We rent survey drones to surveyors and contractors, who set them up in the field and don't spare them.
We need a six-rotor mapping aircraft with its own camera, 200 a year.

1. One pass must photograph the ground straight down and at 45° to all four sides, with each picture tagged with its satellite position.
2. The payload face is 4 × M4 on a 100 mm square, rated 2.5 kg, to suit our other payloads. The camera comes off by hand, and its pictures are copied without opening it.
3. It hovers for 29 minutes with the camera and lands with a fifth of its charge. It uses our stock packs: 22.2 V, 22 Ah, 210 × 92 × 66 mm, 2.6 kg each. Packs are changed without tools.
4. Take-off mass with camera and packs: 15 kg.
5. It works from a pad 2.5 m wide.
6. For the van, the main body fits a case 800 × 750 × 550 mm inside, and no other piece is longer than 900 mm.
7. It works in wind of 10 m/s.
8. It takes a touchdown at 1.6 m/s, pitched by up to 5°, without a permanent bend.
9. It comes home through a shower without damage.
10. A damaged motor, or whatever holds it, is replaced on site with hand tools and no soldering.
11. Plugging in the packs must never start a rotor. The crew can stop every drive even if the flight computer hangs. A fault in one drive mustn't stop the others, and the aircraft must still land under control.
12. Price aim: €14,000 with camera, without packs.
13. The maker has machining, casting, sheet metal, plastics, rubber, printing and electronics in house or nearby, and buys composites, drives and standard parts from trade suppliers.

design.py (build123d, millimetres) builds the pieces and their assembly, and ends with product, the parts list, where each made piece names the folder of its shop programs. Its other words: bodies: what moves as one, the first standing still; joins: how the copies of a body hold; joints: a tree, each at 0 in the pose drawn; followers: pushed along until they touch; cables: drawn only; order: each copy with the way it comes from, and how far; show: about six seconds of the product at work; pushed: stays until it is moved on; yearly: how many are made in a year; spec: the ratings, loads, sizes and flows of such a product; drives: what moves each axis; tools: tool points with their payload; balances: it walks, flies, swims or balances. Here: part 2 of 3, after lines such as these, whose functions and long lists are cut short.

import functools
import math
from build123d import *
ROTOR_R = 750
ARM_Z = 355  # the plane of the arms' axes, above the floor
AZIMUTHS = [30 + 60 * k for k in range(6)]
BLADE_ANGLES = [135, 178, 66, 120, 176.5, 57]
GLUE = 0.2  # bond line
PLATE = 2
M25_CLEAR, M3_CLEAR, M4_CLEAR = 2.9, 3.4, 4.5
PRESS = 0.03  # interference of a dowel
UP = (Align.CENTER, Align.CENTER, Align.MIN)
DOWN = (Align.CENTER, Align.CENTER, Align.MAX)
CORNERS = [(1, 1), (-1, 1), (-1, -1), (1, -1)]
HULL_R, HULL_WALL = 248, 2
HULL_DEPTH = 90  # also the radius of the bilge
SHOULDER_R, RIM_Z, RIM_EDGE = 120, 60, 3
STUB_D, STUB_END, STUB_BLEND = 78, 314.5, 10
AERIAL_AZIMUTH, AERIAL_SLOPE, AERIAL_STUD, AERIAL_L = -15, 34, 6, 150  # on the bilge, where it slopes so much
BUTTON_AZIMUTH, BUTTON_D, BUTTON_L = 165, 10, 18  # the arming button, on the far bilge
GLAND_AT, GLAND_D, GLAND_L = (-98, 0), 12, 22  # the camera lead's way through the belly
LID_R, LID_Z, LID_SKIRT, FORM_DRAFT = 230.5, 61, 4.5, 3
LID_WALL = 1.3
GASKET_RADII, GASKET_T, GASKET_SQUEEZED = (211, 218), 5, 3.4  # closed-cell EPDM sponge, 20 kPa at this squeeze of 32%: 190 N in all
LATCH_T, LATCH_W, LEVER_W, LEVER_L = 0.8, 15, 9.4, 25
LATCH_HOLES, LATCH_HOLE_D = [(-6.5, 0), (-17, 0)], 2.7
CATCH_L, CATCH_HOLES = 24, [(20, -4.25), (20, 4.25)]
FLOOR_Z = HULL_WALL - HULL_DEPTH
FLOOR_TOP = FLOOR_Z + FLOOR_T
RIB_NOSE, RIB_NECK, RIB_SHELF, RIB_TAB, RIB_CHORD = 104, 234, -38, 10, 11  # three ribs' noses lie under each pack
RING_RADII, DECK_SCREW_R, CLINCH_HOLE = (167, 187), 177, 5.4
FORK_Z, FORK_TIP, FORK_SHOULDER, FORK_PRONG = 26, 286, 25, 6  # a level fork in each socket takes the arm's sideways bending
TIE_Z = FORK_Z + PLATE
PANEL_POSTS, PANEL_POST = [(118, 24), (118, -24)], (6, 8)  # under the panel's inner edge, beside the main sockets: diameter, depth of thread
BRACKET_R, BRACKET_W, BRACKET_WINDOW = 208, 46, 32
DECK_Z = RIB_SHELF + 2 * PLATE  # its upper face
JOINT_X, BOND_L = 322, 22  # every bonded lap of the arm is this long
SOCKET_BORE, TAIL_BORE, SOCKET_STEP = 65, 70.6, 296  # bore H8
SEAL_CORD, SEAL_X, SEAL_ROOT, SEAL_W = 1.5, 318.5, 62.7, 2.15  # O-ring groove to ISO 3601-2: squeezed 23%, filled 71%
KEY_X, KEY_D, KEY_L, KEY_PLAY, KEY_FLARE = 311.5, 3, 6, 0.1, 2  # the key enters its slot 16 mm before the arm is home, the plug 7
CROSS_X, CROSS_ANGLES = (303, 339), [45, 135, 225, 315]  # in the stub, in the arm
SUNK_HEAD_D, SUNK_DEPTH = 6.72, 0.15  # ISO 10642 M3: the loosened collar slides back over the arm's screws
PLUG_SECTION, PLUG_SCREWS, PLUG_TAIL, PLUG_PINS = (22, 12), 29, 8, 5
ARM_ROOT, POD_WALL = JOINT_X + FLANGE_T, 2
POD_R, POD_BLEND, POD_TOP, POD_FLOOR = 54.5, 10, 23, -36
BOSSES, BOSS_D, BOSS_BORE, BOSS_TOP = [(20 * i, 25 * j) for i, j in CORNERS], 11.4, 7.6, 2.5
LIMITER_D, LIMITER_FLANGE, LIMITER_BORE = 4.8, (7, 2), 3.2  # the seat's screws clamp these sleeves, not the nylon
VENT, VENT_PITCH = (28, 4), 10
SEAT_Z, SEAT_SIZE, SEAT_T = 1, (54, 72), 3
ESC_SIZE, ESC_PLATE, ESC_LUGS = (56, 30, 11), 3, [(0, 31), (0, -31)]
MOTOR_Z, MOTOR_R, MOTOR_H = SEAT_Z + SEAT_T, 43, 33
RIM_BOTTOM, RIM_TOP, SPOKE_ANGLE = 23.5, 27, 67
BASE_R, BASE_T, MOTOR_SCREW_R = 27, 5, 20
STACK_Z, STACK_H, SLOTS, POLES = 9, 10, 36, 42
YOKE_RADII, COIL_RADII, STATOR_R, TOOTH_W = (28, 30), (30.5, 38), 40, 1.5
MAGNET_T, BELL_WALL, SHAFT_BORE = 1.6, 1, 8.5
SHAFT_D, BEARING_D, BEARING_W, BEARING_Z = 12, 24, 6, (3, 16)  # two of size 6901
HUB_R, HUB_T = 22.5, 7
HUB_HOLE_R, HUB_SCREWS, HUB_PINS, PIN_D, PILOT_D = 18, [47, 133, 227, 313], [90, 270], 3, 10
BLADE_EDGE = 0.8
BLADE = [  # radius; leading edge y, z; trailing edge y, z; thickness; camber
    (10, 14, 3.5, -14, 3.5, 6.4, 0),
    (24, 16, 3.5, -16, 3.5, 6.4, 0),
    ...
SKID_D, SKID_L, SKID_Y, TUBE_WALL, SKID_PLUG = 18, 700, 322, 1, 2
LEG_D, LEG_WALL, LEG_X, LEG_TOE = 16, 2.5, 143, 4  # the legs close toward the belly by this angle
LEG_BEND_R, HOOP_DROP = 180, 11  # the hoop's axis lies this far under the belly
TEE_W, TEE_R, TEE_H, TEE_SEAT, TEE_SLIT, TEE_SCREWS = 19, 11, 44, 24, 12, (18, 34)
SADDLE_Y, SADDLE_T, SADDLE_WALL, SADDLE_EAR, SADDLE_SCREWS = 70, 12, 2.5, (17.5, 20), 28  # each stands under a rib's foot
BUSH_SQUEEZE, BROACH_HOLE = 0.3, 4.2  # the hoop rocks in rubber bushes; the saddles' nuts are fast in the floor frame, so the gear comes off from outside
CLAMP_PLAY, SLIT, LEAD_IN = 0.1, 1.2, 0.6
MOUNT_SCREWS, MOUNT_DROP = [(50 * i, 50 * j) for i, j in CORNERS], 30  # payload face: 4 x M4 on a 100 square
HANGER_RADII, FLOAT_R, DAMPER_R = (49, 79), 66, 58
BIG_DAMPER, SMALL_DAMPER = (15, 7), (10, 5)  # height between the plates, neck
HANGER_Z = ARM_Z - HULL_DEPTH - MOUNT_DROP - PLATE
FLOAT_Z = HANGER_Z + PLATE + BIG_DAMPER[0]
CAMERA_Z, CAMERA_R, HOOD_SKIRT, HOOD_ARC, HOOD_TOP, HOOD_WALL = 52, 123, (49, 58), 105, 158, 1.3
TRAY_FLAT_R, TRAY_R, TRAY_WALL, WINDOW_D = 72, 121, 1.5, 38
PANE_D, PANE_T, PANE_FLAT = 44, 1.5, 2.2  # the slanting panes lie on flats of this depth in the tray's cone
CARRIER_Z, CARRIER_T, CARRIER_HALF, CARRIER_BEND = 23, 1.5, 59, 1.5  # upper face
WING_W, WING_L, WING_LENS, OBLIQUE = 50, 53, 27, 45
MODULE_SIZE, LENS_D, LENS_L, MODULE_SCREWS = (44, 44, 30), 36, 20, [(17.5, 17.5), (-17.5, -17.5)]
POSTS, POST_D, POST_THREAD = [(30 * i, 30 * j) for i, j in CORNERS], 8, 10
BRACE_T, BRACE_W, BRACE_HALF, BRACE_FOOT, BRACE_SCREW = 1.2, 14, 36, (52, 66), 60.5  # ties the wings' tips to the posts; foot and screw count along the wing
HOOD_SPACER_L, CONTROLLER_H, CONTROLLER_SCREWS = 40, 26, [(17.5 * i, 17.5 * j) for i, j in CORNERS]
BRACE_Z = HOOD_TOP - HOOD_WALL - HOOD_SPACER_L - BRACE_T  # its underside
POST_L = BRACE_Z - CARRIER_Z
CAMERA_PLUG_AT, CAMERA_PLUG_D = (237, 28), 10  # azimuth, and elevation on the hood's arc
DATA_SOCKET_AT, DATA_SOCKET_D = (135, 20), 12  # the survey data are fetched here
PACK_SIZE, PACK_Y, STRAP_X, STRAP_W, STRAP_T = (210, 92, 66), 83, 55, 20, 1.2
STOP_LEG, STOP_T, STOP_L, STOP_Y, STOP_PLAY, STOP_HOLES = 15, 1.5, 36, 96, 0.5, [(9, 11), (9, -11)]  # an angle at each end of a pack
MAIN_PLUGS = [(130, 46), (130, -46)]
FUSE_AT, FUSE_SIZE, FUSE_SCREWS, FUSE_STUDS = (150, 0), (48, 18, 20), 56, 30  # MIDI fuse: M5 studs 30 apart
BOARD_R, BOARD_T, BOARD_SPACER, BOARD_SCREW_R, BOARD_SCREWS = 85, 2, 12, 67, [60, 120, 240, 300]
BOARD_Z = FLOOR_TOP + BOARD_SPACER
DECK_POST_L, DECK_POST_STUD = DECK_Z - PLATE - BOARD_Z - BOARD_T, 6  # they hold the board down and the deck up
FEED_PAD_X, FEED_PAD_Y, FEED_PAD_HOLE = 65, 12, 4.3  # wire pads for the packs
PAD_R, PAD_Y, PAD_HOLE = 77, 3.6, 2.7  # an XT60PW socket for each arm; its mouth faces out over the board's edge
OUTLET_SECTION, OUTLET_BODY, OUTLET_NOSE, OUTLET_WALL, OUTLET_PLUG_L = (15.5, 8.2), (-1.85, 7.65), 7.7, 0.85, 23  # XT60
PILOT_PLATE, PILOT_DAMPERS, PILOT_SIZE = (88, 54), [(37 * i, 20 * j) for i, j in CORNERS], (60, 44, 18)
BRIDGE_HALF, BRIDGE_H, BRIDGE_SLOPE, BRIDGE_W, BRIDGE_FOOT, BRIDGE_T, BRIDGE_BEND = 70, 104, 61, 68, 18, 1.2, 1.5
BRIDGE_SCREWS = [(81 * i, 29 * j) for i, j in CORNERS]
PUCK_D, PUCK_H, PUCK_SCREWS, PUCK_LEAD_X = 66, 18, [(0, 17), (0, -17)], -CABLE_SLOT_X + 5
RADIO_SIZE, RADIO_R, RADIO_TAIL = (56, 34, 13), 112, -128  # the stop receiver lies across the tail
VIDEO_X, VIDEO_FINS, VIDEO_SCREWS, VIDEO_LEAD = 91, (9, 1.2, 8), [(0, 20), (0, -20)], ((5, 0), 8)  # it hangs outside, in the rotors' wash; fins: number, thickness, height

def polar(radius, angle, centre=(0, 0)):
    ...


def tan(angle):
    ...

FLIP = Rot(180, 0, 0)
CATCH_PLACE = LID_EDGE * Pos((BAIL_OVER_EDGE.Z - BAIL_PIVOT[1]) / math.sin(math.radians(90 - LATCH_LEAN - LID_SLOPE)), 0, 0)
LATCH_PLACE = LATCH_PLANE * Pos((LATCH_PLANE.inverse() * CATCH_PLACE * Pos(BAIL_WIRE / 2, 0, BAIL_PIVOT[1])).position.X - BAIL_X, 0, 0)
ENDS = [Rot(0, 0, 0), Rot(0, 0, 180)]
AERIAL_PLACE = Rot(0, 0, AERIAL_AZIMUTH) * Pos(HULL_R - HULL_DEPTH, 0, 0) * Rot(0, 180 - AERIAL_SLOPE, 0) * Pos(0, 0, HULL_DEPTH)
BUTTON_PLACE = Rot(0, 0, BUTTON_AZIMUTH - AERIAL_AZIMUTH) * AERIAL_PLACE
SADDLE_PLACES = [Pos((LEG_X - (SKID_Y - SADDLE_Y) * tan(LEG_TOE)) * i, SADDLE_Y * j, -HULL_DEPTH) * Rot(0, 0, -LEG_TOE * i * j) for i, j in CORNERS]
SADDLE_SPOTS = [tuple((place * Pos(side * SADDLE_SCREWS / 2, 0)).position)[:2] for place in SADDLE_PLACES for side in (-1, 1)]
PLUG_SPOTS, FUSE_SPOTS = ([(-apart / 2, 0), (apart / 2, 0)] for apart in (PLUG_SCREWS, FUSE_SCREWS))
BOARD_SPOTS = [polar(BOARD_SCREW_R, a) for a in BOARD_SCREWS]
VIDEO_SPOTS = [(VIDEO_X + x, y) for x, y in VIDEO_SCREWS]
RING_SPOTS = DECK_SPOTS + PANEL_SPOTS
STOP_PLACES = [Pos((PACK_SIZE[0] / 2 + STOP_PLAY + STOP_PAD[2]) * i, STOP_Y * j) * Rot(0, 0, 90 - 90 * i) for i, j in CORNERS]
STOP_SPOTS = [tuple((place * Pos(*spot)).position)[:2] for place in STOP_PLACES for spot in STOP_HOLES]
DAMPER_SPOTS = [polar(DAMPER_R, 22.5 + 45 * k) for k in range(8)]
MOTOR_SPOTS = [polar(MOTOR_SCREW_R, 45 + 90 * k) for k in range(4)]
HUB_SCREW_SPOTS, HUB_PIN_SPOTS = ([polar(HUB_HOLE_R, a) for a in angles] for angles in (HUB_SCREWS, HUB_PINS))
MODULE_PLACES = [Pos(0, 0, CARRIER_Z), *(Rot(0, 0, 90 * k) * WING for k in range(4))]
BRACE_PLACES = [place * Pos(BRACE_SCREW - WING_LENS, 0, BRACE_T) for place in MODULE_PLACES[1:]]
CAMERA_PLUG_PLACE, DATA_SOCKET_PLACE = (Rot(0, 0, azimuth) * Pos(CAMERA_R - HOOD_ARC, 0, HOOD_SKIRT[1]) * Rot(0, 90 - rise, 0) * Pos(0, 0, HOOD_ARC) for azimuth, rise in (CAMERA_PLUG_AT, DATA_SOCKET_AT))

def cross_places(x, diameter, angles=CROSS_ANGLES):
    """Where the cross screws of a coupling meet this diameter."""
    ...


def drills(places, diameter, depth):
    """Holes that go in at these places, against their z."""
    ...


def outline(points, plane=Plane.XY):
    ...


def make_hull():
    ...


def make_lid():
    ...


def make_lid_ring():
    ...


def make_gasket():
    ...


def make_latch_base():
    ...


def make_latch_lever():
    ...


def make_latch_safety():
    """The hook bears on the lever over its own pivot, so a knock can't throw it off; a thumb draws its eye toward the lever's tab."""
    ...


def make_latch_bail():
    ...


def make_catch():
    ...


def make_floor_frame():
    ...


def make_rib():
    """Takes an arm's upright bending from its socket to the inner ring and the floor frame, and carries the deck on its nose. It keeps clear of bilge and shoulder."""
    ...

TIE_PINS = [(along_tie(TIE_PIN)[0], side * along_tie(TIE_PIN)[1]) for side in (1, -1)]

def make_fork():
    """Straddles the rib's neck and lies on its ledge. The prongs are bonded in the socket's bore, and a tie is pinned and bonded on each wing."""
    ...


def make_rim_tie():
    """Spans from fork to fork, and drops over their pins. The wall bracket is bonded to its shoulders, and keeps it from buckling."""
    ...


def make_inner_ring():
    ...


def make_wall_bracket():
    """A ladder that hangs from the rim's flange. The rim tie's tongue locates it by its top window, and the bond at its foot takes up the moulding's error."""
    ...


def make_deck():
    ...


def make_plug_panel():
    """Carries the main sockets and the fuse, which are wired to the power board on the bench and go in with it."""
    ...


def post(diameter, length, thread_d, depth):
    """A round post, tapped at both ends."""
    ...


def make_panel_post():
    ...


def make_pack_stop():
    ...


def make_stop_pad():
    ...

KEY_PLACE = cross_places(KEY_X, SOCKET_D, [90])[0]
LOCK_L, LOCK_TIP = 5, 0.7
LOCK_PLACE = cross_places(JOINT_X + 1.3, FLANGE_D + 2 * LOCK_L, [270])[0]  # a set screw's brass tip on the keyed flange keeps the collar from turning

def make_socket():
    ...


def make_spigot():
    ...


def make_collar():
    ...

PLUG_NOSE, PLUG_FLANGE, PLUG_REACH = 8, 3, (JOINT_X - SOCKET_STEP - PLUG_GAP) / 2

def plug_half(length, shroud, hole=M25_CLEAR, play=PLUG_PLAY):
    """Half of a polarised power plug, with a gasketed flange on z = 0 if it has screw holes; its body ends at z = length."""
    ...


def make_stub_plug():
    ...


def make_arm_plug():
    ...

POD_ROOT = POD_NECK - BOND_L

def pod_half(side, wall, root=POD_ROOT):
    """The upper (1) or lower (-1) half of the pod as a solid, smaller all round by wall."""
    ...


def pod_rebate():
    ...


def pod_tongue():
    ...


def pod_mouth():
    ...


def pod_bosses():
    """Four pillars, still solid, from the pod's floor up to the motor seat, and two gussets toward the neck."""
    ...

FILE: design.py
def pod_openings():
    """The screws' ways up the pillars, and the drain and cooling slots."""
    high = SEAT_Z - BOSS_TOP - POD_FLOOR
    with BuildPart() as openings:
        with Locations(*[(ROTOR_R + x, y, POD_FLOOR) for x, y in BOSSES]):
            Cone(BOSS_BORE / 2 + high * tan(1), BOSS_BORE / 2, high, align=UP)
            Cylinder(LIMITER_D / 2 + 0.1, high + BOSS_TOP, align=UP)
        with BuildSketch(Plane((ROTOR_R, 0, POD_FLOOR))):
            with GridLocations(0, VENT_PITCH, 1, 3):
                SlotOverall(*VENT)
        extrude(amount=POD_WALL)
    return openings.part


def make_upper_shell():
    with BuildPart() as shell:
        add(pod_half(1, 0))
        for room in (pod_half(1, POD_WALL, POD_ROOT - 1), pod_rebate(), pod_mouth()):
            add(room, mode=Mode.SUBTRACT)
    return shell.part


def make_lower_shell():
    with BuildPart() as shell:
        add(pod_half(-1, 0))
        add(pod_half(-1, POD_WALL, POD_ROOT - 1), mode=Mode.SUBTRACT)
        add(pod_tongue())
        add(pod_bosses())
        add(pod_openings(), mode=Mode.SUBTRACT)
    return shell.part


def make_seat_sleeve():
    with BuildPart() as sleeve:  # its flange bears under the pillar's top at z = 0, and it is bonded there
        Cylinder(LIMITER_FLANGE[0] / 2, LIMITER_FLANGE[1], align=DOWN)
        Cylinder(LIMITER_D / 2, BOSS_TOP, align=UP)
        Cylinder(LIMITER_BORE / 2, 10, mode=Mode.SUBTRACT)
    return sleeve.part


def make_motor_seat():
    with BuildPart() as seat:  # also spreads the controller's heat; the phase wires and the cooling air pass beside it
        with BuildSketch():
            RectangleRounded(*SEAT_SIZE, 12)
            Circle(11, mode=Mode.SUBTRACT)
            with Locations(*MOTOR_SPOTS):
                Circle(M4_CLEAR / 2, mode=Mode.SUBTRACT)
            with Locations(*BOSSES, *ESC_LUGS):
                Circle(1.5, mode=Mode.SUBTRACT)
        extrude(amount=SEAT_T)
    return seat.part


def make_speed_controller():
    with BuildPart() as esc:  # hangs from its heat plate at z = 0
        with BuildSketch():
            Rectangle(ESC_SIZE[0], 18)
            SlotCenterToCenter(2 * ESC_LUGS[0][1], 10, rotation=90)
            with Locations(*ESC_LUGS):
                Circle(M3_CLEAR / 2, mode=Mode.SUBTRACT)
        extrude(amount=-ESC_PLATE)
        with BuildSketch(Plane.XY.offset(-ESC_PLATE)):
            RectangleRounded(*ESC_SIZE[:2], 2)
        extrude(amount=-ESC_SIZE[2])
        with Locations((0, 0, -ESC_PLATE - ESC_SIZE[2])), GridLocations(0, 4, 1, 6):  # fins
            Box(ESC_SIZE[0], 2, 3, align=UP, mode=Mode.SUBTRACT)
    return esc.part


# ---------------------------------------------------------------- motor and propeller


def ring(inner, outer, z, height):
    with BuildPart() as part:
        with BuildSketch(Plane.XY.offset(z)):
            Circle(outer)
            Circle(inner, mode=Mode.SUBTRACT)
        extrude(amount=height)
    return part.part


def make_motor_base():
    tube = BEARING_D / 2 + 1.5
    with BuildPart() as base:
        Cylinder(BASE_R, 1.2, align=UP)
        with BuildSketch():
            with PolarLocations(0, 2, 45, 180):
                SlotCenterToCenter(2 * MOTOR_SCREW_R, 8)
        extrude(amount=BASE_T)
        Cylinder(tube, BEARING_Z[1] + BEARING_W, align=UP)
        with BuildSketch(Plane.XY.offset(STACK_Z)):  # the spider that carries the stack
            Circle(YOKE_RADII[0])
            Circle(YOKE_RADII[0] - 1, mode=Mode.SUBTRACT)
            with PolarLocations(0, 2, angular_range=180):
                Rectangle(2 * YOKE_RADII[0] - 1, 2)
        extrude(amount=STACK_H)
        Cylinder(BEARING_D / 2 - 1, RIM_TOP, align=UP, mode=Mode.SUBTRACT)
        Cylinder(BEARING_D / 2, BEARING_Z[0] + BEARING_W, align=UP, mode=Mode.SUBTRACT)
        with Locations((0, 0, BEARING_Z[1])):
            Cylinder(BEARING_D / 2, BEARING_W, align=UP, mode=Mode.SUBTRACT)
        with Locations(*MOTOR_SPOTS):
            Cylinder(2, BASE_T, align=UP, mode=Mode.SUBTRACT)
    return base.part


def make_motor_stack():
    with BuildPart() as stack:
        with BuildSketch(Plane.XY.offset(STACK_Z)):
            Circle(YOKE_RADII[1])
            Circle(YOKE_RADII[0], mode=Mode.SUBTRACT)
            with PolarLocations((YOKE_RADII[1] + STATOR_R) / 2 - 0.5, SLOTS):
                Rectangle(STATOR_R - YOKE_RADII[1], TOOTH_W)
            with PolarLocations(STATOR_R - 0.6, SLOTS):
                Rectangle(1, 5.2)
        extrude(amount=STACK_H)
    return stack.part


def make_motor_windings():
    with BuildPart() as coil:
        with BuildSketch(Plane.YZ.offset(COIL_RADII[0])):
            with Locations((0, STACK_Z + STACK_H / 2)):
                SlotOverall(STACK_H + 5, 4.2, rotation=90)
                Rectangle(TOOTH_W, STACK_H, mode=Mode.SUBTRACT)
        extrude(amount=COIL_RADII[1] - COIL_RADII[0])
    with BuildPart() as windings:
        add(ring(COIL_RADII[0] + 1, COIL_RADII[0] + 3, STACK_Z - 3, 2))  # the phases' links
        with PolarLocations(0, SLOTS):
            add(coil.part)
    return windings.part


def make_bearing_outer():
    return ring(BEARING_D / 2 - 4.05, BEARING_D / 2, 0, BEARING_W)  # with its balls and shields


def make_bearing_inner():
    return ring(SHAFT_D / 2, BEARING_D / 2 - 4.1, 0, BEARING_W)


def make_motor_shaft():
    top, clip, r = BEARING_Z[1] + BEARING_W, BEARING_Z[0] - 1, SHAFT_D / 2
    section = [(SHAFT_BORE / 2, 0.8), (r, 0.8), (r, clip), (r - 0.25, clip), (r - 0.25, BEARING_Z[0]), (r, BEARING_Z[0]), (r, top), (r + 1.5, top), (r + 1.5, RIM_BOTTOM), (r, RIM_BOTTOM), (r, MOTOR_H),
               (PILOT_D / 2 - 0.03, MOTOR_H), (PILOT_D / 2 - 0.03, MOTOR_H + 3.7), (PILOT_D / 2 - 0.33, MOTOR_H + 4), (SHAFT_BORE / 2, MOTOR_H + 4)]
    with BuildPart() as shaft:
        revolve(outline(section, Plane.XZ), Axis.Z)
    return shaft.part


def make_motor_circlip():
    with BuildPart() as clip:
        add(ring(SHAFT_D / 2 - 0.25, SHAFT_D / 2 + 1.6, BEARING_Z[0] - 1, 1))
        with Locations((SHAFT_D / 2, 0)):
            Box(6, 2, 10, mode=Mode.SUBTRACT)
    return clip.part


def make_motor_bell():
    with BuildPart() as bell:
        add(ring(MOTOR_R - BELL_WALL, MOTOR_R, STACK_Z - 0.5, RIM_BOTTOM - STACK_Z + 0.5))
        with Locations((0, 0, STACK_Z)), PolarLocations(MOTOR_R - BELL_WALL - MAGNET_T / 2, POLES):  # magnets
            Box(MAGNET_T, 4.8, STACK_H, align=UP)
    return bell.part


def make_motor_cap():
    with BuildSketch() as pair:  # two swept spokes
        for start, middle, end in ((-13, -17, -13), (22, 11, 10)):
            with BuildLine(mode=Mode.PRIVATE):
                arc = ThreePointArc(polar(HUB_R - 2, start), polar(32, middle), polar(MOTOR_R - 2.2, end))
            SlotArc(arc, 3.8)
    with BuildPart() as cap:
        add(ring(MOTOR_R - 3.5, MOTOR_R, RIM_BOTTOM, RIM_TOP - RIM_BOTTOM))
        fillet(cap.edges().filter_by(GeomType.CIRCLE).group_by(Axis.Z)[-1].sort_by(SortBy.RADIUS)[-1], 1)
        add(ring(MOTOR_R - 4, MOTOR_R - BELL_WALL, RIM_BOTTOM, RIM_TOP - RIM_BOTTOM - 2), mode=Mode.SUBTRACT)
        with BuildSketch(Plane.XY.offset(RIM_TOP - 2)):
            with PolarLocations(0, 4, SPOKE_ANGLE):
                add(pair.sketch)
            Circle(MOTOR_R - 2, mode=Mode.INTERSECT)
        extrude(amount=2)
        add(ring(SHAFT_D / 2, HUB_R, RIM_TOP - 1.5, 1.5))
        add(ring(SHAFT_D / 2, SHAFT_D / 2 + 2, RIM_BOTTOM, RIM_TOP - RIM_BOTTOM))
    return cap.part


def make_motor_hub():
    high = MOTOR_H - RIM_TOP
    with BuildPart() as hub:
        add(ring(SHAFT_D / 2, HUB_R, RIM_TOP, high))
        add(ring(SHAFT_D / 2 + 1.5, HUB_R - 1.2, RIM_TOP, high - 1.5), mode=Mode.SUBTRACT)
        with Locations(*[(*spot, RIM_TOP) for spot in HUB_SCREW_SPOTS + HUB_PIN_SPOTS]):
            Cylinder(3.5, high, align=UP)
        add(drills([Pos(*spot, MOTOR_H) for spot in HUB_SCREW_SPOTS], 3, high), mode=Mode.SUBTRACT)
        add(drills([Pos(*spot, MOTOR_H) for spot in HUB_PIN_SPOTS], PIN_D + 0.03, 4), mode=Mode.SUBTRACT)  # the pins slip in with retaining compound, so nothing is pressed through the bearings
    return hub.part


def blade_rows(count=30):
    """The blade's table at even steps, on curves that never overshoot it."""
    steps = [math.hypot(b[0] - a[0], 3 * (b[1] - a[1])) for a, b in zip(BLADE, BLADE[1:])]
    rates = [[(v - u) / h for u, v in zip(a, b)] for a, b, h in zip(BLADE, BLADE[1:], steps)]
    slopes = [rates[0], *([2 * p * q / (p + q) if p * q > 0 else 0 for p, q in zip(a, b)] for a, b in zip(rates, rates[1:])), rates[-1]]
    rows = []
    for i in range(count):
        s, k = i * sum(steps) / (count - 1), 0
        while k < len(steps) - 1 and s > steps[k]:
            s, k = s - steps[k], k + 1
        t, h = s / steps[k], steps[k]
        rows.append([(1 + 2 * t) * (1 - t) ** 2 * a + t * (1 - t) ** 2 * h * p + t * t * (3 - 2 * t) * b + t * t * (t - 1) * h * q for a, b, p, q in zip(BLADE[k], BLADE[k + 1], slopes[k], slopes[k + 1])])
    return rows


def blade_line(row, side, hand):
    """Points from the leading to the trailing edge: side 1 is the back and -1 the face. Hand 1 turns anticlockwise."""
    r, y0, z0, y1, z1, thick, camber = row
    shares = [(0, 0), (0.03, 0.42), (0.1, 0.76), (0.22, 0.97), (0.36, 1), (0.55, 0.83), (0.78, 0.46), (1, 0)]  # of the chord, of the thickness
    return [Vector(r, hand * (y0 + (y1 - y0) * u), z0 + (z1 - z0) * u + camber * 4 * u * (1 - u) + side * (BLADE_EDGE + (thick - BLADE_EDGE) * full) / 2) for u, full in shares]


def blade_curve(points):
    return Edge.make_spline(points, parameters=[0, 0.06, 0.15, 0.27, 0.41, 0.59, 0.8, 1])


HUB_HOLES = [(M3_CLEAR, HUB_SCREW_SPOTS), (PIN_D + 0.1, HUB_PIN_SPOTS)]


def propeller(hand):
    sections = []
    for row in blade_rows():
        back, face = blade_line(row, 1, hand), blade_line(row, -1, hand)
        sections.append(Wire([blade_curve(back), Edge.make_line(back[-1], face[-1]), blade_curve(face), Edge.make_line(face[0], back[0])]))
    with BuildPart() as prop:
        with PolarLocations(0, 2):
            add(Solid.make_loft(sections))
        Cylinder(HUB_R - 1, 4 * HUB_T, mode=Mode.SUBTRACT)
        Cylinder(HUB_R, HUB_T, align=UP)
        for d, spots in [*HUB_HOLES, (PILOT_D, [(0, 0)])]:
            with Locations(*spots):
                Cylinder(d / 2, 4 * HUB_T, mode=Mode.SUBTRACT)
    return prop.part


def make_ccw_propeller():
    return propeller(1)


def make_cw_propeller():
    return propeller(-1)


def make_propeller_cap():
    with BuildPart() as cap:
        with BuildSketch() as sketch:
            Circle(HUB_R)
            with GridLocations(54, 0, 2, 1):  # waisted for the blade roots
                Circle(14, mode=Mode.SUBTRACT)
            fillet([v for v in sketch.vertices() if abs(v.Y) > 1], 2)
            for d, spots in HUB_HOLES:
                with Locations(*spots):
                    Circle(d / 2, mode=Mode.SUBTRACT)
        extrude(amount=PLATE)
    return cap.part


# ---------------------------------------------------------------- landing gear

LEG_FOOT_Z = TEE_R + TEE_SEAT
LEG_RISE = ARM_Z - HULL_DEPTH - HOOP_DROP - LEG_FOOT_Z
LEG_PIN_PLACES = [Pos(LEG_X, side * SKID_Y, TEE_SCREWS[1] - TEE_SEAT) * Rot(0, 0, -side * LEG_TOE) * Rot(-90 * side, 0, 0) * Pos(0, 0, LEG_D / 2) for side in (1, -1)]


def make_leg_hoop():
    """The two legs at the nose, standing on z = 0. Nothing is drilled where it bends."""
    foot, knee = [[(LEG_X, side * SKID_Y, z) for side in (-1, 1)] for z in (0, LEG_RISE)]
    with BuildPart() as hoop:
        with BuildLine() as path:
            FilletPolyline(foot[0], knee[0], (LEG_X - SKID_Y * tan(LEG_TOE), 0, LEG_RISE), knee[1], foot[1], radius=LEG_BEND_R)
        with BuildSketch(Plane(foot[0])):
            Circle(LEG_D / 2)
            Circle(LEG_D / 2 - LEG_WALL, mode=Mode.SUBTRACT)
        sweep(path=path.line)
        add(drills(LEG_PIN_PLACES, M4_CLEAR, LEG_D + 1), mode=Mode.SUBTRACT)
    return hoop.part


def make_skid():
    with BuildPart() as skid:
        with BuildSketch(Plane.YZ):
            Circle(SKID_D / 2)
            Circle(SKID_D / 2 - TUBE_WALL, mode=Mode.SUBTRACT)
        extrude(amount=SKID_L / 2, both=True)
    return skid.part


def make_skid_plug():
    bore = SKID_D / 2 - TUBE_WALL
    with BuildPart() as plug:
        Cylinder(SKID_D / 2, SKID_PLUG, align=UP)
        fillet(plug.edges().sort_by(Axis.Z)[-1], 1.2)
        add(ring(bore - 2, bore - 0.2, -12, 12))
        add([ring(bore - 1, bore + 0.4, z, 1) for z in (-4, -7, -10)])  # ribs that grip
    return plug.part


def clamp_bore(tube, depth):
    with BuildPart() as cutter:
        r = (tube + CLAMP_PLAY) / 2
        Cylinder(r, depth, align=DOWN)
        Cone(r, r + LEAD_IN, LEAD_IN, align=DOWN)
    return cutter.part


def make_tee():
    """About the skid's axis. The skid is bonded in its closed eye; both screws draw the slit end shut on the leg, and the upper one crosses it."""
    skid_bore, leg_bore = clamp_bore(SKID_D + GLUE, TEE_W), clamp_bore(LEG_D, TEE_H - TEE_SEAT)
    with BuildPart() as tee:
        with BuildSketch(Plane.YZ):
            Circle(TEE_R)
            Rectangle(2 * TEE_R, TEE_H, align=(Align.CENTER, Align.MIN))
            with Locations((0, TEE_SLIT)):
                Rectangle(SLIT, TEE_H, align=(Align.CENTER, Align.MIN), mode=Mode.SUBTRACT)
        extrude(amount=TEE_W / 2, both=True)
        with Locations(Plane.YZ.offset(TEE_W / 2), (-Plane.YZ).offset(TEE_W / 2)):
            add(skid_bore, mode=Mode.SUBTRACT)
        with Locations((0, 0, TEE_H)):
            add(leg_bore, mode=Mode.SUBTRACT)
        with Locations(*[Location((0, 0, z), (90, 0, 0)) for z in TEE_SCREWS]):
            Cylinder(M3_CLEAR / 2, 3 * TEE_R, mode=Mode.SUBTRACT)
    return tee.part


def bush_outline():
    """A D about the hoop's axis, with its back against the belly on y = 0."""
    with BuildSketch() as sketch:
        with Locations((0, -HOOP_DROP)):
            Circle(HOOP_DROP)
            Rectangle(2 * HOOP_DROP, HOOP_DROP, align=(Align.CENTER, Align.MIN))
    return sketch.sketch


def make_hoop_bush():
    with BuildPart() as bush:
        with BuildSketch():
            add(bush_outline())
            with Locations((0, -HOOP_DROP)):
                Circle(LEG_D / 2 - BUSH_SQUEEZE, mode=Mode.SUBTRACT)
        extrude(amount=SADDLE_T)
    return bush.part


def saddle_outline():
    half, high = SADDLE_EAR
    with BuildSketch() as sketch:
        RectangleRounded(2 * half, high, 0.5, align=(Align.CENTER, Align.MAX))
        with Locations((0, -HOOP_DROP)):
            Circle(HOOP_DROP + SADDLE_WALL)
        split(bisect_by=Plane.XZ)
        add(bush_outline(), mode=Mode.SUBTRACT)
    return sketch.sketch


SADDLE_HOLES = [Pos(side * SADDLE_SCREWS / 2, -SADDLE_EAR[1], SADDLE_T / 2) * Rot(90, 0, 0) for side in (-1, 1)]


def make_saddle():
    with BuildPart() as saddle:
        extrude(saddle_outline(), amount=SADDLE_T)
        add(drills(SADDLE_HOLES, M3_CLEAR, SADDLE_EAR[1]), mode=Mode.SUBTRACT)
    return saddle.part


# ---------------------------------------------------------------- camera and its mount


def make_hanger_plate():
    with BuildPart() as plate:
        with BuildSketch():
            Circle(HANGER_RADII[1])
            Circle(HANGER_RADII[0], mode=Mode.SUBTRACT)
            for d, spots in ((M4_CLEAR, MOUNT_SCREWS), (BIG_DAMPER[1], DAMPER_SPOTS)):
                with Locations(*spots):
                    Circle(d / 2, mode=Mode.SUBTRACT)
        extrude(amount=PLATE)
    return plate.part


def make_floating_plate():
    with BuildPart() as plate:  # rides on the dampers above the hanger, so the camera can't drop
        with BuildSketch():
            Circle(FLOAT_R)
            Circle(28, mode=Mode.SUBTRACT)
            for d, spots in ((20, MOUNT_SCREWS), (M4_CLEAR, POSTS), (BIG_DAMPER[1], DAMPER_SPOTS)):
                with Locations(*spots):
                    Circle(d / 2, mode=Mode.SUBTRACT)
        extrude(amount=PLATE)
    return plate.part


def damper(height, neck):
    """A hollow silicone ball that buttons into two plates; the lower one's top is at z = 0."""
    r, lip = neck / 2, neck / 2 + 0.8
    with BuildPart() as ball:
        with BuildSketch(Plane.XZ):
            with BuildLine():
                belly = ThreePointArc((lip + 0.7, 0), (neck, height / 2), (lip + 0.7, height))
                top, bottom = height + PLATE, -PLATE
                Polyline(belly @ 1, (r, height), (r, top), (lip, top), (r - 0.3, top + 1.5), (r - 1.5, top + 1.5),
                         (r - 1.5, bottom - 1.5), (r - 0.3, bottom - 1.5), (lip, bottom), (r, bottom), (r, 0), belly @ 0)
            make_face()
        revolve(axis=Axis.Z)
    return ball.part


def make_camera_damper():
    return damper(*BIG_DAMPER)


def make_pilot_damper():
    return damper(*SMALL_DAMPER)


def hood_body(wall, below=0):
    """The camera's dome, smaller by wall, with its skirt drawn on below the edge."""
    edge, top = HOOD_SKIRT[0] - below, HOOD_TOP - wall
    with BuildPart() as body:
        with BuildSketch(Plane.XZ) as section:
            with BuildLine():
                sweep_angle = math.degrees(math.asin((top - HOOD_SKIRT[1]) / (HOOD_ARC - wall)))
                dome = CenterArc((CAMERA_R - HOOD_ARC, HOOD_SKIRT[1]), HOOD_ARC - wall, FORM_DRAFT, sweep_angle - FORM_DRAFT)
                Polyline(dome @ 1, (0, top), (0, edge), ((dome @ 0).X + ((dome @ 0).Y - edge) * tan(FORM_DRAFT), edge), dome @ 0)
            make_face()
            fillet(section.vertices().sort_by_distance(dome @ 1)[0], 12 - wall)
        revolve(axis=Axis.Z)
    return body.part


HOOD_HOLES = [(M4_CLEAR, [Pos(*spot, HOOD_TOP) for spot in POSTS]), (CAMERA_PLUG_D + 0.5, [CAMERA_PLUG_PLACE]), (DATA_SOCKET_D + 0.5, [DATA_SOCKET_PLACE])]


def make_camera_hood():
    with BuildPart() as hood:
        add(hood_body(0))
        add(hood_body(HOOD_WALL, 1), mode=Mode.SUBTRACT)
        add([hole for d, places in HOOD_HOLES for hole in drills(places, d, 3)], mode=Mode.SUBTRACT)
    return hood.part


def tray_body(wall, above=0):
    """The cone under the camera, smaller by wall, with its rim drawn on above the edge."""
    shift, knee, top = wall * tan(OBLIQUE / 2), TRAY_R - TRAY_FLAT_R, HOOD_SKIRT[1] + above
    corners = [(TRAY_FLAT_R - shift, wall), (TRAY_R - wall, knee + shift)]
    with BuildPart() as body:
        with BuildSketch(Plane.XZ) as section:
            add(outline([(0, wall), *corners, (TRAY_R - wall + (top - knee - shift) * tan(FORM_DRAFT), top), (0, top)]))
            fillet([section.vertices().sort_by_distance(corner)[0] for corner in corners], 8 - wall)
        revolve(axis=Axis.Z)
        with Locations(*[place * Pos(0, 0, wall - WING_TO_TRAY) for place in MODULE_PLACES[1:]]):  # flats for the slanting panes
            Box(120, 80, 10, align=DOWN, mode=Mode.SUBTRACT)
    return body.part


WING_TO_TRAY = polar(TRAY_FLAT_R - CARRIER_HALF + CARRIER_Z, OBLIQUE)[0] - PANE_FLAT
WINDOW_PLACES = [FLIP, *(place * Pos(0, 0, -WING_TO_TRAY) * FLIP for place in MODULE_PLACES[1:])]  # z points out
TRAY_HOLES = [(M4_CLEAR, [Pos(*spot) * FLIP for spot in POSTS]), (WINDOW_D, WINDOW_PLACES)]


def make_camera_tray():
    with BuildPart() as tray:
        add(tray_body(0))
        add(tray_body(TRAY_WALL, 1), mode=Mode.SUBTRACT)
        add([hole for d, places in TRAY_HOLES for hole in drills(places, d, 5)], mode=Mode.SUBTRACT)
    return tray.part


def make_window_pane():
    with BuildPart() as pane:  # bonded over its window from outside
        Cylinder(PANE_D / 2, PANE_T, align=UP)
        chamfer(pane.edges().filter_by(GeomType.CIRCLE), 0.2)
    return pane.part


def strip(corners, thickness, radius):
    """The section of a bent strip. The corners run along one face, with the metal on the right; radius is the inner one."""
    points = [Vector(*p) for p in corners]
    ways = [(b - a).normalized() for a, b in zip(points, points[1:])]
    rights = [Vector(w.Y, -w.X) for w in ways]
    other = [p + (a + b) * (thickness / (1 + a.dot(b))) for p, a, b in zip(points, [rights[0], *rights], [*rights, rights[-1]])]
    with BuildSketch() as section:
        add(outline(points + other[::-1]))
        for p, q, a, b in zip(points[1:], other[1:], ways, ways[1:]):
            inner, outer = (p, q) if a.cross(b).Z > 0 else (q, p)
            fillet(section.vertices().sort_by_distance(inner)[0], radius)
            fillet(section.vertices().sort_by_distance(outer)[0], radius + thickness)
    return section.sketch


CARRIER_CENTRE = 2 * POSTS[0][0] + 16  # the square between the wings


def on_wing(s, side=1):
    """The point s along a wing's upper face, as (x, z)."""
    x, z = polar(s, OBLIQUE, (CARRIER_HALF, CARRIER_Z))
    return side * x, z


def make_camera_carrier():
    with BuildPart() as carrier:
        with BuildSketch(Plane.XY.offset(CARRIER_Z)):
            RectangleRounded(CARRIER_CENTRE, CARRIER_CENTRE, 6)
        extrude(amount=-CARRIER_T)
        for plane in (Plane.XZ, Plane.YZ):
            for long, wide in ((WING_L, WING_W), (BRACE_FOOT[1], BRACE_W)):  # the wings, and their tongues for the brace
                with BuildSketch(plane):
                    add(strip([on_wing(long, -1), on_wing(0, -1), on_wing(0), on_wing(long)], CARRIER_T, CARRIER_BEND))
                extrude(amount=wide / 2, both=True)
        add(drills(MODULE_PLACES, LENS_D + 1, 3), mode=Mode.SUBTRACT)
        add(drills([place * Pos(*spot) for place in MODULE_PLACES for spot in MODULE_SCREWS] + BRACE_PLACES, M3_CLEAR, 3), mode=Mode.SUBTRACT)
        add(drills([Pos(*spot, CARRIER_Z) for spot in POSTS], M4_CLEAR, 3), mode=Mode.SUBTRACT)
    return carrier.part


BRACE_HEEL = on_wing(BRACE_FOOT[0])
BRACE_KNEE = BRACE_HEEL[0] - (BRACE_Z - BRACE_HEEL[1]) * tan(OBLIQUE)
BRACE_HOLES = [(M4_CLEAR, POSTS), (M3_CLEAR, CONTROLLER_SCREWS), (30, [(0, 0)])]

def make_camera_brace():
    """Its four stays come down square on the wings' tips, and keep their first mode above 100 Hz. The controller hangs under its middle, with its outlets toward the modules."""
    half = [on_wing(BRACE_FOOT[1]), BRACE_HEEL, (BRACE_KNEE, BRACE_Z)]
    with BuildPart() as brace:
        with BuildSketch(Plane.XY.offset(BRACE_Z)):
            RectangleRounded(2 * BRACE_HALF, 2 * BRACE_HALF, 6)
        extrude(amount=BRACE_T)
        for plane in (Plane.XZ, Plane.YZ):
            with BuildSketch(plane):
                add(strip([*half, *[(-x, z) for x, z in half[::-1]]], BRACE_T, CARRIER_BEND))
            extrude(amount=BRACE_W / 2, both=True)
        for d, spots in BRACE_HOLES:
            add(drills([Pos(*spot, BRACE_Z + BRACE_T) for spot in spots], d, 2), mode=Mode.SUBTRACT)
        add(drills(BRACE_PLACES, M3_CLEAR, 2), mode=Mode.SUBTRACT)
    return brace.part


def make_camera_post():
    return post(POST_D, POST_L, 4, POST_THREAD)


def make_camera_module():
    with BuildPart() as module:  # its front face is at z = 0, and it looks down
        with BuildSketch():
            RectangleRounded(*MODULE_SIZE[:2], 3)
        extrude(amount=MODULE_SIZE[2])
        Cylinder(LENS_D / 2, LENS_L, align=DOWN)
        with Locations((0, 0, -LENS_L)):
            Cone(LENS_D / 2 - 3, 8, 4, align=UP, mode=Mode.SUBTRACT)
        add(drills([Pos(*spot) * FLIP for spot in MODULE_SCREWS], 3, 6), mode=Mode.SUBTRACT)
    return module.part


def case(length, width, height):
    """The housing of a bought electronic unit, standing on z = 0."""
    with BuildPart() as housing:
        with BuildSketch():
            RectangleRounded(length, width, 4)
        extrude(amount=height)
        chamfer(housing.edges().group_by(Axis.Z)[-1], 1.5)
    return housing.part


def make_camera_controller():
    with BuildPart() as controller:  # its back is at z = 0
        add(case(*MODULE_SIZE[:2], CONTROLLER_H))
        add(drills([Pos(*spot) * FLIP for spot in CONTROLLER_SCREWS], 3, 6), mode=Mode.SUBTRACT)
    return controller.part


CAMERA_PLUG_L, CAMERA_PLUG_H = 34, 8


def make_camera_plug():
    with BuildPart() as plug:  # an elbow, with its threaded neck through the hood
        Cylinder(CAMERA_PLUG_D / 2, 7, align=DOWN)
        Cylinder(7, CAMERA_PLUG_H + 5, align=UP)
        fillet(plug.edges().sort_by(Axis.Z)[-1], 3)
        with Locations((0, 0, CAMERA_PLUG_H)):
            Cylinder(3.5, CAMERA_PLUG_L, rotation=(90, 0, 0), align=UP)
    return plug.part


def make_data_socket():
    with BuildPart() as socket:
        Cylinder(DATA_SOCKET_D / 2, 10, align=DOWN)
        Cylinder(8, 3, align=UP)
        chamfer(socket.edges().sort_by(Axis.Z)[-1], 0.8)
        with BuildSketch(Plane.XY.offset(3)):  # USB-C mouth
            SlotOverall(8.4, 2.6)
        extrude(amount=-6.2, mode=Mode.SUBTRACT)
    return socket.part


# ---------------------------------------------------------------- equipment


def make_power_board():
    with BuildPart() as board:
        with BuildSketch():
            Circle(BOARD_R)
            with Locations(*BOARD_SPOTS):
                Circle(1.6, mode=Mode.SUBTRACT)
            with PolarLocations(PAD_R, 6, AZIMUTHS[0]), GridLocations(0, 2 * PAD_Y, 1, 2):
                Circle(PAD_HOLE / 2, mode=Mode.SUBTRACT)
            with Locations((FEED_PAD_X, FEED_PAD_Y), (FEED_PAD_X, -FEED_PAD_Y)):
                Circle(FEED_PAD_HOLE / 2, mode=Mode.SUBTRACT)
        extrude(amount=BOARD_T)
    return board.part


def outlet_section(wall):
    """An XT60's section, smaller by wall. Two cut corners on the minus side polarise it."""
    wide, high = OUTLET_SECTION
    with BuildSketch() as section:
        with Locations((0, high / 2)):
            Rectangle(wide - 2 * wall, high - 2 * wall)
        chamfer(section.vertices().group_by(Axis.X)[0], 2.6 - 0.6 * wall)
    return section.sketch


def make_outlet_socket():
    back, front = OUTLET_BODY
    with BuildPart() as socket:  # it stands on the board at z = 0, with its pins on the y axis
        for start, long, wall in ((back, front - back, 0), (front, OUTLET_NOSE, OUTLET_WALL)):
            with BuildSketch(Plane.YZ.offset(start)):
                add(outlet_section(wall))
            extrude(amount=long)
        with Locations((0, 0, 1)), GridLocations(0, 2 * PAD_Y, 1, 2):
            Cylinder(PAD_HOLE / 2 - 0.1, BOARD_T + 2, align=DOWN)
    return socket.part


def make_outlet_plug():
    with BuildPart() as plug:  # with the sheath over its solder cups
        for long, wall, mode in ((OUTLET_PLUG_L, 0, Mode.ADD), (OUTLET_NOSE + 0.3, OUTLET_WALL + PRESS / 2, Mode.SUBTRACT)):
            with BuildSketch(Plane.YZ.offset(OUTLET_BODY[1])):
                add(outlet_section(wall))
            extrude(amount=long, mode=mode)
    return plug.part


def make_battery():
    with BuildPart() as pack:
        Box(*PACK_SIZE, align=UP)
        fillet(pack.edges().filter_by(Axis.X), 5)
    return pack.part


def make_strap():
    _, wide, high = PACK_SIZE
    with BuildPart() as strap:  # round the pack and under the deck
        with BuildSketch(Plane.YZ) as loop:
            for grow, mode in ((STRAP_T, Mode.ADD), (0, Mode.SUBTRACT)):
                with BuildSketch(mode=Mode.PRIVATE) as side:
                    with Locations((0, (high - PLATE) / 2)):
                        Rectangle(wide + 2 * grow, high + PLATE + 2 * grow)
                    fillet(side.vertices().group_by(Axis.Y)[-1], 5 + grow)
                    fillet(side.vertices().group_by(Axis.Y)[0], 0.5 + grow)
                add(side.sketch, mode=mode)
        extrude(amount=STRAP_W / 2, both=True)
    return strap.part


MAIN_SOCKET_H, MAIN_PLUG_H = 9, 20


def make_main_socket():
    return plug_half(MAIN_SOCKET_H, False, 2.5)


def make_main_plug():
    return plug_half(MAIN_PLUG_H, True, 0, 0.1)


def make_fuse_holder():
    with BuildPart() as holder:  # its flange lies under the plug panel, and its cover lifts off above it
        with Locations((0, 0, -PLUG_TAIL)):
            add(case(*FUSE_SIZE[:2], FUSE_SIZE[2] + PLUG_TAIL))
        with BuildSketch():
            SlotOverall(FUSE_SCREWS + 8, 10)
            with GridLocations(FUSE_SCREWS, 0, 2, 1):
                Circle(1.25, mode=Mode.SUBTRACT)
        extrude(amount=PLUG_FLANGE)
    return holder.part


def make_pilot_plate():
    with BuildPart() as plate:
        with BuildSketch():
            RectangleRounded(*PILOT_PLATE, 7)
            with Locations(*PILOT_DAMPERS):
                Circle(SMALL_DAMPER[1] / 2, mode=Mode.SUBTRACT)
        extrude(amount=PLATE)
    return plate.part


def make_autopilot():
    return case(*PILOT_SIZE)


def make_radio():
    return case(*RADIO_SIZE)


def make_video_transmitter():
    (long, wide, high), (count, thick, tall) = RADIO_SIZE, VIDEO_FINS
    with BuildPart() as transmitter:  # its gasketed back is at z = 0
        with BuildSketch():
            RectangleRounded(wide, long, 4)
        extrude(amount=-high)
        with Locations((0, 0, -high)), GridLocations(0, (long - 8) / (count - 1), 1, count):
            Box(wide, thick, tall, align=DOWN)
        add(drills([Pos(*spot) for spot in VIDEO_SCREWS], 3, 7), mode=Mode.SUBTRACT)
    return transmitter.part


BRIDGE_WINDOW, BRIDGE_WINDOWS = (42, 52), (36, 86)  # their middles, up each leg
BRIDGE_TOP = BRIDGE_HALF - (BRIDGE_H - BRIDGE_T) / tan(BRIDGE_SLOPE)


def make_bridge():
    """An A that holds the satellite antenna and compass over the packs, away from the power wires. Its legs all but meet and its feet fill the lane between the packs: it sways at 110 Hz, and rocks with the deck at 75 to 90."""
    half = [(BRIDGE_TOP, BRIDGE_H), (BRIDGE_HALF, BRIDGE_T), (BRIDGE_HALF + BRIDGE_FOOT, BRIDGE_T)]
    legs = [end * Pos(BRIDGE_HALF, 0, BRIDGE_T) * Rot(0, BRIDGE_SLOPE, 0) for end in ENDS]
    with BuildPart() as bridge:
        with BuildSketch(Plane.XZ):
            add(strip([*[(-x, z) for x, z in half[::-1]], *half], BRIDGE_T, BRIDGE_BEND))
        extrude(amount=BRIDGE_W / 2, both=True)
        with BuildSketch(*legs):
            with Locations(*[(-s, 0) for s in BRIDGE_WINDOWS]):
                RectangleRounded(*BRIDGE_WINDOW, 5)
        extrude(amount=-BRIDGE_T, mode=Mode.SUBTRACT)
        with Locations(*PUCK_SCREWS, *BRIDGE_SCREWS):
            Cylinder(M3_CLEAR / 2, BRIDGE_H, align=UP, mode=Mode.SUBTRACT)
    return bridge.part


def make_satellite_antenna():
    with BuildPart() as puck:
        Cylinder(PUCK_D / 2, PUCK_H, align=UP)
        fillet(puck.edges().sort_by(Axis.Z)[-1], 9)
        add(drills([Pos(*spot) * FLIP for spot in PUCK_SCREWS], 3, 6), mode=Mode.SUBTRACT)
    return puck.part


def make_button():
    with BuildPart() as button:  # its panel is at z = 0
        with BuildSketch():
            RegularPolygon(BUTTON_D / 2 + 2, 6, major_radius=False)
        extrude(amount=1.8)
        Cylinder(BUTTON_D / 2 - 1, 6, align=UP)
        Cylinder(BUTTON_D / 2, BUTTON_L, align=DOWN)
    return button.part


AERIAL_KNUCKLE = 12


def make_aerial():
    whip = [(0, 0), (4.5, 0), (4.5, 60), (2.2, 112), (2.2, AERIAL_L - 2), (1.2, AERIAL_L), (0, AERIAL_L)]
    with BuildPart() as rod:
        revolve(outline(whip, Plane.XZ), Axis.Z)
    with BuildPart() as aerial:  # a bulkhead stud, a knuckle, and the whip hanging plumb
        Cylinder(AERIAL_STUD / 2, 8, align=DOWN)
        Cylinder(5, AERIAL_KNUCKLE, align=UP)
        with Locations(Location((0, 0, AERIAL_KNUCKLE), (0, AERIAL_SLOPE, 0))):
            Cylinder(6, 11, rotation=(90, 0, 0))
            add(rod.part)
    return aerial.part


# ---------------------------------------------------------------- standard parts

BUTTON_HEADS = {2.5: (4.7, 1.4, 1.5), 3: (5.7, 1.65, 2), 4: (7.6, 2.2, 2.5)}  # ISO 7380: across, high, key
NUT_FLATS = {2.5: 5, 3: 5.5, 4: 7, 6: 10, 10: 14, 12: 18}


def button_screw(d, length):
    across, high, key = BUTTON_HEADS[d]
    with BuildPart() as screw:
        with BuildSketch(Plane.XZ):
            with BuildLine():
                dome = RadiusArc((across / 2, 0.15 * high), (0.65 * key, high), -0.55 * across)
                Polyline(dome @ 1, (0, high), (0, -length), (0.38 * d, -length), (d / 2, 0.12 * d - length), (d / 2, 0), (across / 2, 0), dome @ 0)
            make_face()
        revolve(axis=Axis.Z)
        with BuildSketch(Plane.XY.offset(high)):
            RegularPolygon(key / 2, 6, major_radius=False)
        extrude(amount=-0.6 * high, mode=Mode.SUBTRACT)
    return screw.part


def make_sunk_screw():
    with BuildPart() as screw:  # M3 x 6, from the top of its head
        revolve(outline([(0, 0), (SUNK_HEAD_D / 2, 0), (1.5, 1.5 - SUNK_HEAD_D / 2), (1.5, -5.65), (1.15, -6), (0, -6)], Plane.XZ), Axis.Z)
        with BuildSketch():
            RegularPolygon(1, 6, major_radius=False)
        extrude(amount=-1.1, mode=Mode.SUBTRACT)
    return screw.part


def nut(d, high, insert=0):
    """A hexagon nut on z = 0; insert is the height of a locking ring."""
    with BuildPart() as part:
        with BuildSketch():
            RegularPolygon(NUT_FLATS[d] / 2, 6, major_radius=False)
        extrude(amount=high)
        if insert:
            Cylinder(0.47 * NUT_FLATS[d], high + insert, align=UP)
        Cylinder(d / 2, high + insert, align=UP, mode=Mode.SUBTRACT)
    return part.part


def make_clinch_nut():
    with BuildPart() as part:
        Cylinder(3.95, 2, align=UP)
        Cylinder(CLINCH_HOLE / 2, 0.9, align=DOWN)
        Cylinder(2, 6, mode=Mode.SUBTRACT)
    return part.part


def make_broaching_nut():
    with BuildPart() as part:  # M3; its shank cuts itself into laminate with a knurl, which is left smooth
        Cylinder(2.78, 1.5, align=UP)
        Cylinder((BROACH_HOLE + 3 * PRESS) / 2, 1.5, align=DOWN)
        Cylinder(1.5, 4, mode=Mode.SUBTRACT)
    return part.part


def make_set_screw():
    with BuildPart() as screw:  # M3, from its top face
        Cylinder(1.5, LOCK_L - LOCK_TIP, align=DOWN)
        chamfer(screw.edges().sort_by(Axis.Z)[0], 0.3)
        Cylinder(1, LOCK_L, align=DOWN)
        with BuildSketch():
            RegularPolygon(0.75, 6, major_radius=False)
        extrude(amount=-2, mode=Mode.SUBTRACT)
    return screw.part


THUMB_SCREW_L = 12


def make_thumb_screw():
    with BuildPart() as screw:  # DIN 464 M4; the knurl is left smooth
        Cylinder(2, THUMB_SCREW_L, align=DOWN)
        Cylinder(4, 6, align=UP)
        with Locations((0, 0, 6)):
            Cylinder(8, 3.5, align=UP)
        chamfer([e for e in screw.edges().filter_by(GeomType.CIRCLE) if e.radius > 7], 0.4)
    return screw.part


def make_gland():
    r = GLAND_D / 2
    section = [(3.25, -8), (r, -8), (r, 5.5), (8.35, 5.5), (8.35, 16), (7.95, 17.1), (r, GLAND_L), (3.25, GLAND_L)]
    with BuildPart() as gland:
        revolve(outline(section, Plane.XZ), Axis.Z)
        with BuildSketch():
            RegularPolygon(7.5, 6, major_radius=False)
            Circle(r, mode=Mode.SUBTRACT)
        extrude(amount=3.5)
    return gland.part


def dowel(d, length):
    with BuildPart() as pin:
        Cylinder(d / 2, length, align=UP)
        chamfer(pin.edges().filter_by(GeomType.CIRCLE), 0.1 * d)
    return pin.part


def make_seal():
    with BuildPart() as seal:
        Torus((SEAL_ROOT + SEAL_CORD) / 2 - 0.35, SEAL_CORD / 2)
    return seal.part


STANDOFF_L, TRAY_SPACER_L, STANDOFF_STUD = FLOAT_Z - CAMERA_Z - HOOD_TOP, CARRIER_Z - CARRIER_T - TRAY_WALL, 8


def standoff(d, length, stud):
    with BuildPart() as part:
        with BuildSketch():
            RegularPolygon(NUT_FLATS[d] / 2, 6, major_radius=False)
        extrude(amount=length)
        Cylinder(d / 2, stud, align=DOWN)
        add(drills([Pos(0, 0, length)], d, stud + 1), mode=Mode.SUBTRACT)
    return part.part


def make_camera_standoff():
    return standoff(4, STANDOFF_L, STANDOFF_STUD)


def make_hood_spacer():
    return standoff(4, HOOD_SPACER_L, STANDOFF_STUD)


def make_tray_spacer():
    return standoff(4, TRAY_SPACER_L, STANDOFF_STUD)


def make_deck_post():
    return standoff(3, DECK_POST_L, DECK_POST_STUD)


# ---------------------------------------------------------------- places in the product

HULL = Pos(0, 0, ARM_Z)
ARMS = [HULL * Rot(0, 0, a) for a in AZIMUTHS]
PODS = [arm * Pos(ROTOR_R, 0, 0) for arm in ARMS]
MOTORS = [pod * Pos(0, 0, MOTOR_Z) for pod in PODS]
ROTORS = [motor * Rot(0, 0, blade - a) for motor, blade, a in zip(MOTORS, BLADE_ANGLES, AZIMUTHS)]
STUB_PLUGS = [arm * Location(Plane.YZ.offset(SOCKET_STEP)) for arm in ARMS]
ARM_PLUGS = [arm * Location(Plane.YZ.offset(JOINT_X)) * FLIP for arm in ARMS]
LATCHES, CATCHES = ([HULL * end * place for end in ENDS] for place in (LATCH_PLACE, CATCH_PLACE))
FLOOR, DECK, CAMERA = HULL * Pos(0, 0, FLOOR_TOP), HULL * Pos(0, 0, DECK_Z), Pos(0, 0, CAMERA_Z)
*SOCKETS, FUSE = [DECK * Location(spot, 90) * Pos(0, 0, -PLATE - PLUG_FLANGE) for spot in (*MAIN_PLUGS, FUSE_AT)]
TEES = [Pos(LEG_X * i, SKID_Y * j, TEE_R) * Rot(0, 0, 90 + 90 * j) for i, j in CORNERS]
TEE_BOLTS = [tee * Pos(0, -TEE_R, z) * Rot(90, 0, 0) for tee in TEES for z in TEE_SCREWS]
SKID_ENDS = [Pos(i * SKID_L / 2, j * SKID_Y, TEE_R) * Rot(0, 90 * i, 0) for i, j in CORNERS]
RADIOS = [*(FLOOR * Pos(0, RADIO_R * side) for side in (-1, 1)), FLOOR * Pos(RADIO_TAIL, 0) * Rot(0, 0, 90)]
VIDEO = HULL * Pos(VIDEO_X, 0, -HULL_DEPTH)
BAYS = [arm * Rot(0, 0, 30) for arm in ARMS]
OUTLETS = [arm * Pos(PAD_R, 0, BOARD_Z + BOARD_T) for arm in ARMS]
SADDLES = [HULL * place * Rot(90, 0, 0) * Pos(0, 0, -SADDLE_T / 2) for place in SADDLE_PLACES]


def spread(places, spots, z=0, turn=Location()):
    return [place * Pos(*spot, z) * turn for place in places for spot in spots]


# Where each fastener stands, with z toward its head. Those without a locking nut take threadlocker; those that pass through the hull, the lid or the camera's hood and tray are set in sealant.
FASTENERS = {
    "Stub screw": [arm * place for arm in ARMS for place in cross_places(CROSS_X[0], STUB_D)],
    "Arm screw": [arm * place for arm in ARMS for place in cross_places(CROSS_X[1], STUB_D - 2 * SUNK_DEPTH)],
    "Collar lock": [arm * LOCK_PLACE for arm in ARMS],
    "Plug screw": spread(STUB_PLUGS + ARM_PLUGS, PLUG_SPOTS, PLUG_FLANGE),
    "Panel screw": spread(SOCKETS, PLUG_SPOTS, PLUG_FLANGE + PLATE) + spread([FUSE], FUSE_SPOTS, PLUG_FLANGE + PLATE),
    "Motor screw": spread(PODS, MOTOR_SPOTS, SEAT_Z, FLIP),
    "Controller screw": spread(PODS, ESC_LUGS, SEAT_Z - ESC_PLATE, FLIP),
    "Seat sleeve": spread(PODS, BOSSES, SEAT_Z - BOSS_TOP),
    "Seat screw": spread(PODS, BOSSES, SEAT_Z - BOSS_TOP - LIMITER_FLANGE[1], FLIP),
    "Drive pin": spread(ROTORS, HUB_PIN_SPOTS, MOTOR_H - 4),
    "Propeller screw": spread(ROTORS, HUB_SCREW_SPOTS, MOTOR_H + HUB_T + PLATE),
    "Latch screw": spread(LATCHES, LATCH_HOLES, LATCH_T),
    "Catch screw": spread(CATCHES, CATCH_HOLES, LATCH_T),
    "Latch nut": spread(LATCHES, LATCH_HOLES, -HULL_WALL, FLIP) + spread(CATCHES, CATCH_HOLES, -LID_WALL - 0.08, FLIP),
    "Tee screw": TEE_BOLTS,
    "Tee nut": [bolt * Pos(0, 0, -2 * TEE_R) * FLIP for bolt in TEE_BOLTS],
    "Saddle screw": [saddle * place for saddle in SADDLES for place in SADDLE_HOLES],
    "Saddle nut": spread([FLOOR], SADDLE_SPOTS),
    "Tie pin": spread(ARMS, TIE_PINS, FORK_Z),
    "Mount screw": spread([FLOOR], MOUNT_SCREWS),
    "Thumb screw": spread([Location()], MOUNT_SCREWS, HANGER_Z, FLIP),  # with these and its plug, the camera comes off by hand, dampers and all
    "Video screw": spread([FLOOR], VIDEO_SPOTS),
    "Tray spacer": spread([CAMERA], POSTS, CARRIER_Z - CARRIER_T, FLIP),
    "Camera screw": spread([Location()], POSTS, FLOAT_Z + PLATE),
    "Tray screw": spread([CAMERA], POSTS, 0, FLIP),
    "Module screw": spread([CAMERA * place for place in MODULE_PLACES], MODULE_SCREWS, -CARRIER_T, FLIP),
    "Brace screw": [CAMERA * place for place in BRACE_PLACES],
    "Brace nut": [CAMERA * place * Pos(0, 0, -BRACE_T - CARRIER_T) * FLIP for place in BRACE_PLACES],
    "Case screw": spread([CAMERA], CONTROLLER_SCREWS, BRACE_Z + BRACE_T),
    "Hood spacer": spread([CAMERA], POSTS, BRACE_Z + BRACE_T),
    "Belly screw": spread([HULL], BOARD_SPOTS + PANEL_POSTS, -HULL_DEPTH, FLIP),
    "Post screw": spread([DECK], PANEL_POSTS),
    "Deck post": spread([HULL], BOARD_SPOTS, BOARD_Z + BOARD_T),
    "Deck screw": spread([DECK], RING_SPOTS),
    "Deck nut": spread([HULL], RING_SPOTS, RIB_SHELF, FLIP),
    "Stop screw": spread([DECK], STOP_SPOTS, STOP_T),
    "Stop nut": spread([DECK], STOP_SPOTS, -PLATE, FLIP),
    "Bridge screw": spread([DECK], BRIDGE_SCREWS, BRIDGE_T),
    "Bridge nut": spread([DECK], BRIDGE_SCREWS, -PLATE, FLIP),
    "Antenna screw": spread([DECK], PUCK_SCREWS, BRIDGE_H - BRIDGE_T, FLIP),
    "Button nut": [HULL * BUTTON_PLACE * Pos(0, 0, -HULL_WALL - 0.35) * FLIP],
    "Aerial nut": [HULL * AERIAL_PLACE * Pos(0, 0, -HULL_WALL - 0.16) * FLIP],
    "Gland nut": [HULL * Pos(*GLAND_AT, FLOOR_Z)],
    "Plug nut": [CAMERA * CAMERA_PLUG_PLACE * Pos(0, 0, -HOOD_WALL - 0.3) * FLIP],
    "Data nut": [CAMERA * DATA_SOCKET_PLACE * Pos(0, 0, -HOOD_WALL - 0.5) * FLIP],
}


def copies(places, piece):
    return [place * piece for place in places]


def fitted(name, piece):
    return copies(FASTENERS[name], piece)


if __name__ == "__main__":
    assembly = Compound(children=[
        HULL * make_hull(),  # Hull-1
        HULL * Pos(0, 0, FLOOR_Z) * make_floor_frame(),  # Floor frame-1
        *copies([arm * Location(Plane.XZ.offset(-PLATE / 2)) for arm in ARMS], make_rib()),  # Rib
        *copies([bay * Location(Plane.YZ.offset(BRACKET_R)) for bay in BAYS], make_wall_bracket()),  # Wall bracket
        *copies([arm * Pos(0, 0, FORK_Z) for arm in ARMS], make_fork()),  # Fork
        *fitted("Tie pin", dowel(PIN_D, KEY_L)),  # Tie pin
        *copies([bay * Pos(0, 0, TIE_Z) for bay in BAYS], make_rim_tie()),  # Rim tie
        HULL * Pos(0, 0, RIB_SHELF) * make_inner_ring(),  # Inner ring-1
        *fitted("Deck nut", make_clinch_nut()),  # Deck nut
        DECK * Pos(0, 0, -PLATE) * make_deck(),  # Deck-1
        DECK * Pos(0, 0, -PLATE) * make_plug_panel(),  # Plug panel-1
        *copies(spread([FLOOR], PANEL_POSTS), make_panel_post()),  # Panel post
        *fitted("Post screw", button_screw(3, 8)),  # Post screw
        *copies([DECK * place for place in STOP_PLACES], make_pack_stop()),  # Pack stop
        *copies([DECK * place * Rot(0, -90, 0) for place in STOP_PLACES], make_stop_pad()),  # Stop pad
        *fitted("Stop screw", button_screw(3, 8)),  # Stop screw
        *fitted("Stop nut", nut(3, 2.4, 1.6)),  # Stop nut
        *fitted("Deck screw", button_screw(4, 8)),  # Deck screw
        HULL * Pos(0, 0, RIM_Z) * make_gasket(),  # Gasket-1
        HULL * make_lid(),  # Lid-1
        HULL * Pos(0, 0, RIM_Z + GASKET_SQUEEZED) * make_lid_ring(),  # Lid ring-1
        *copies(LATCHES, make_latch_base()),  # Latch base
        *copies(LATCHES, make_latch_lever()),  # Latch lever
        *copies(LATCHES, make_latch_bail()),  # Latch bail
        *copies(LATCHES, make_latch_safety()),  # Safety catch
        *copies(CATCHES, make_catch()),  # Catch
        *fitted("Latch screw", button_screw(2.5, 6)),  # Latch screw
        *fitted("Catch screw", button_screw(2.5, 5)),  # Catch screw
        *fitted("Latch nut", nut(2.5, 2)),  # Latch nut
        *copies(ARMS, make_socket()),  # Socket
        *copies([arm * KEY_PLACE * Pos(0, 0, -KEY_L) for arm in ARMS], dowel(KEY_D, KEY_L)),  # Key pin
        *fitted("Stub screw", button_screw(3, 5)),  # Stub screw
        *copies(STUB_PLUGS, make_stub_plug()),  # Stub plug
        *copies(ARM_PLUGS, make_arm_plug()),  # Arm plug
        *fitted("Plug screw", button_screw(2.5, 6)),  # Plug screw
        *copies(ARMS, make_spigot()),  # Spigot
        *copies([arm * Location(Plane.YZ.offset(SEAL_X)) for arm in ARMS], make_seal()),  # Arm seal
        *copies(ARMS, make_collar()),  # Collar
        *fitted("Collar lock", make_set_screw()),  # Collar lock
        *fitted("Arm screw", make_sunk_screw()),  # Arm screw
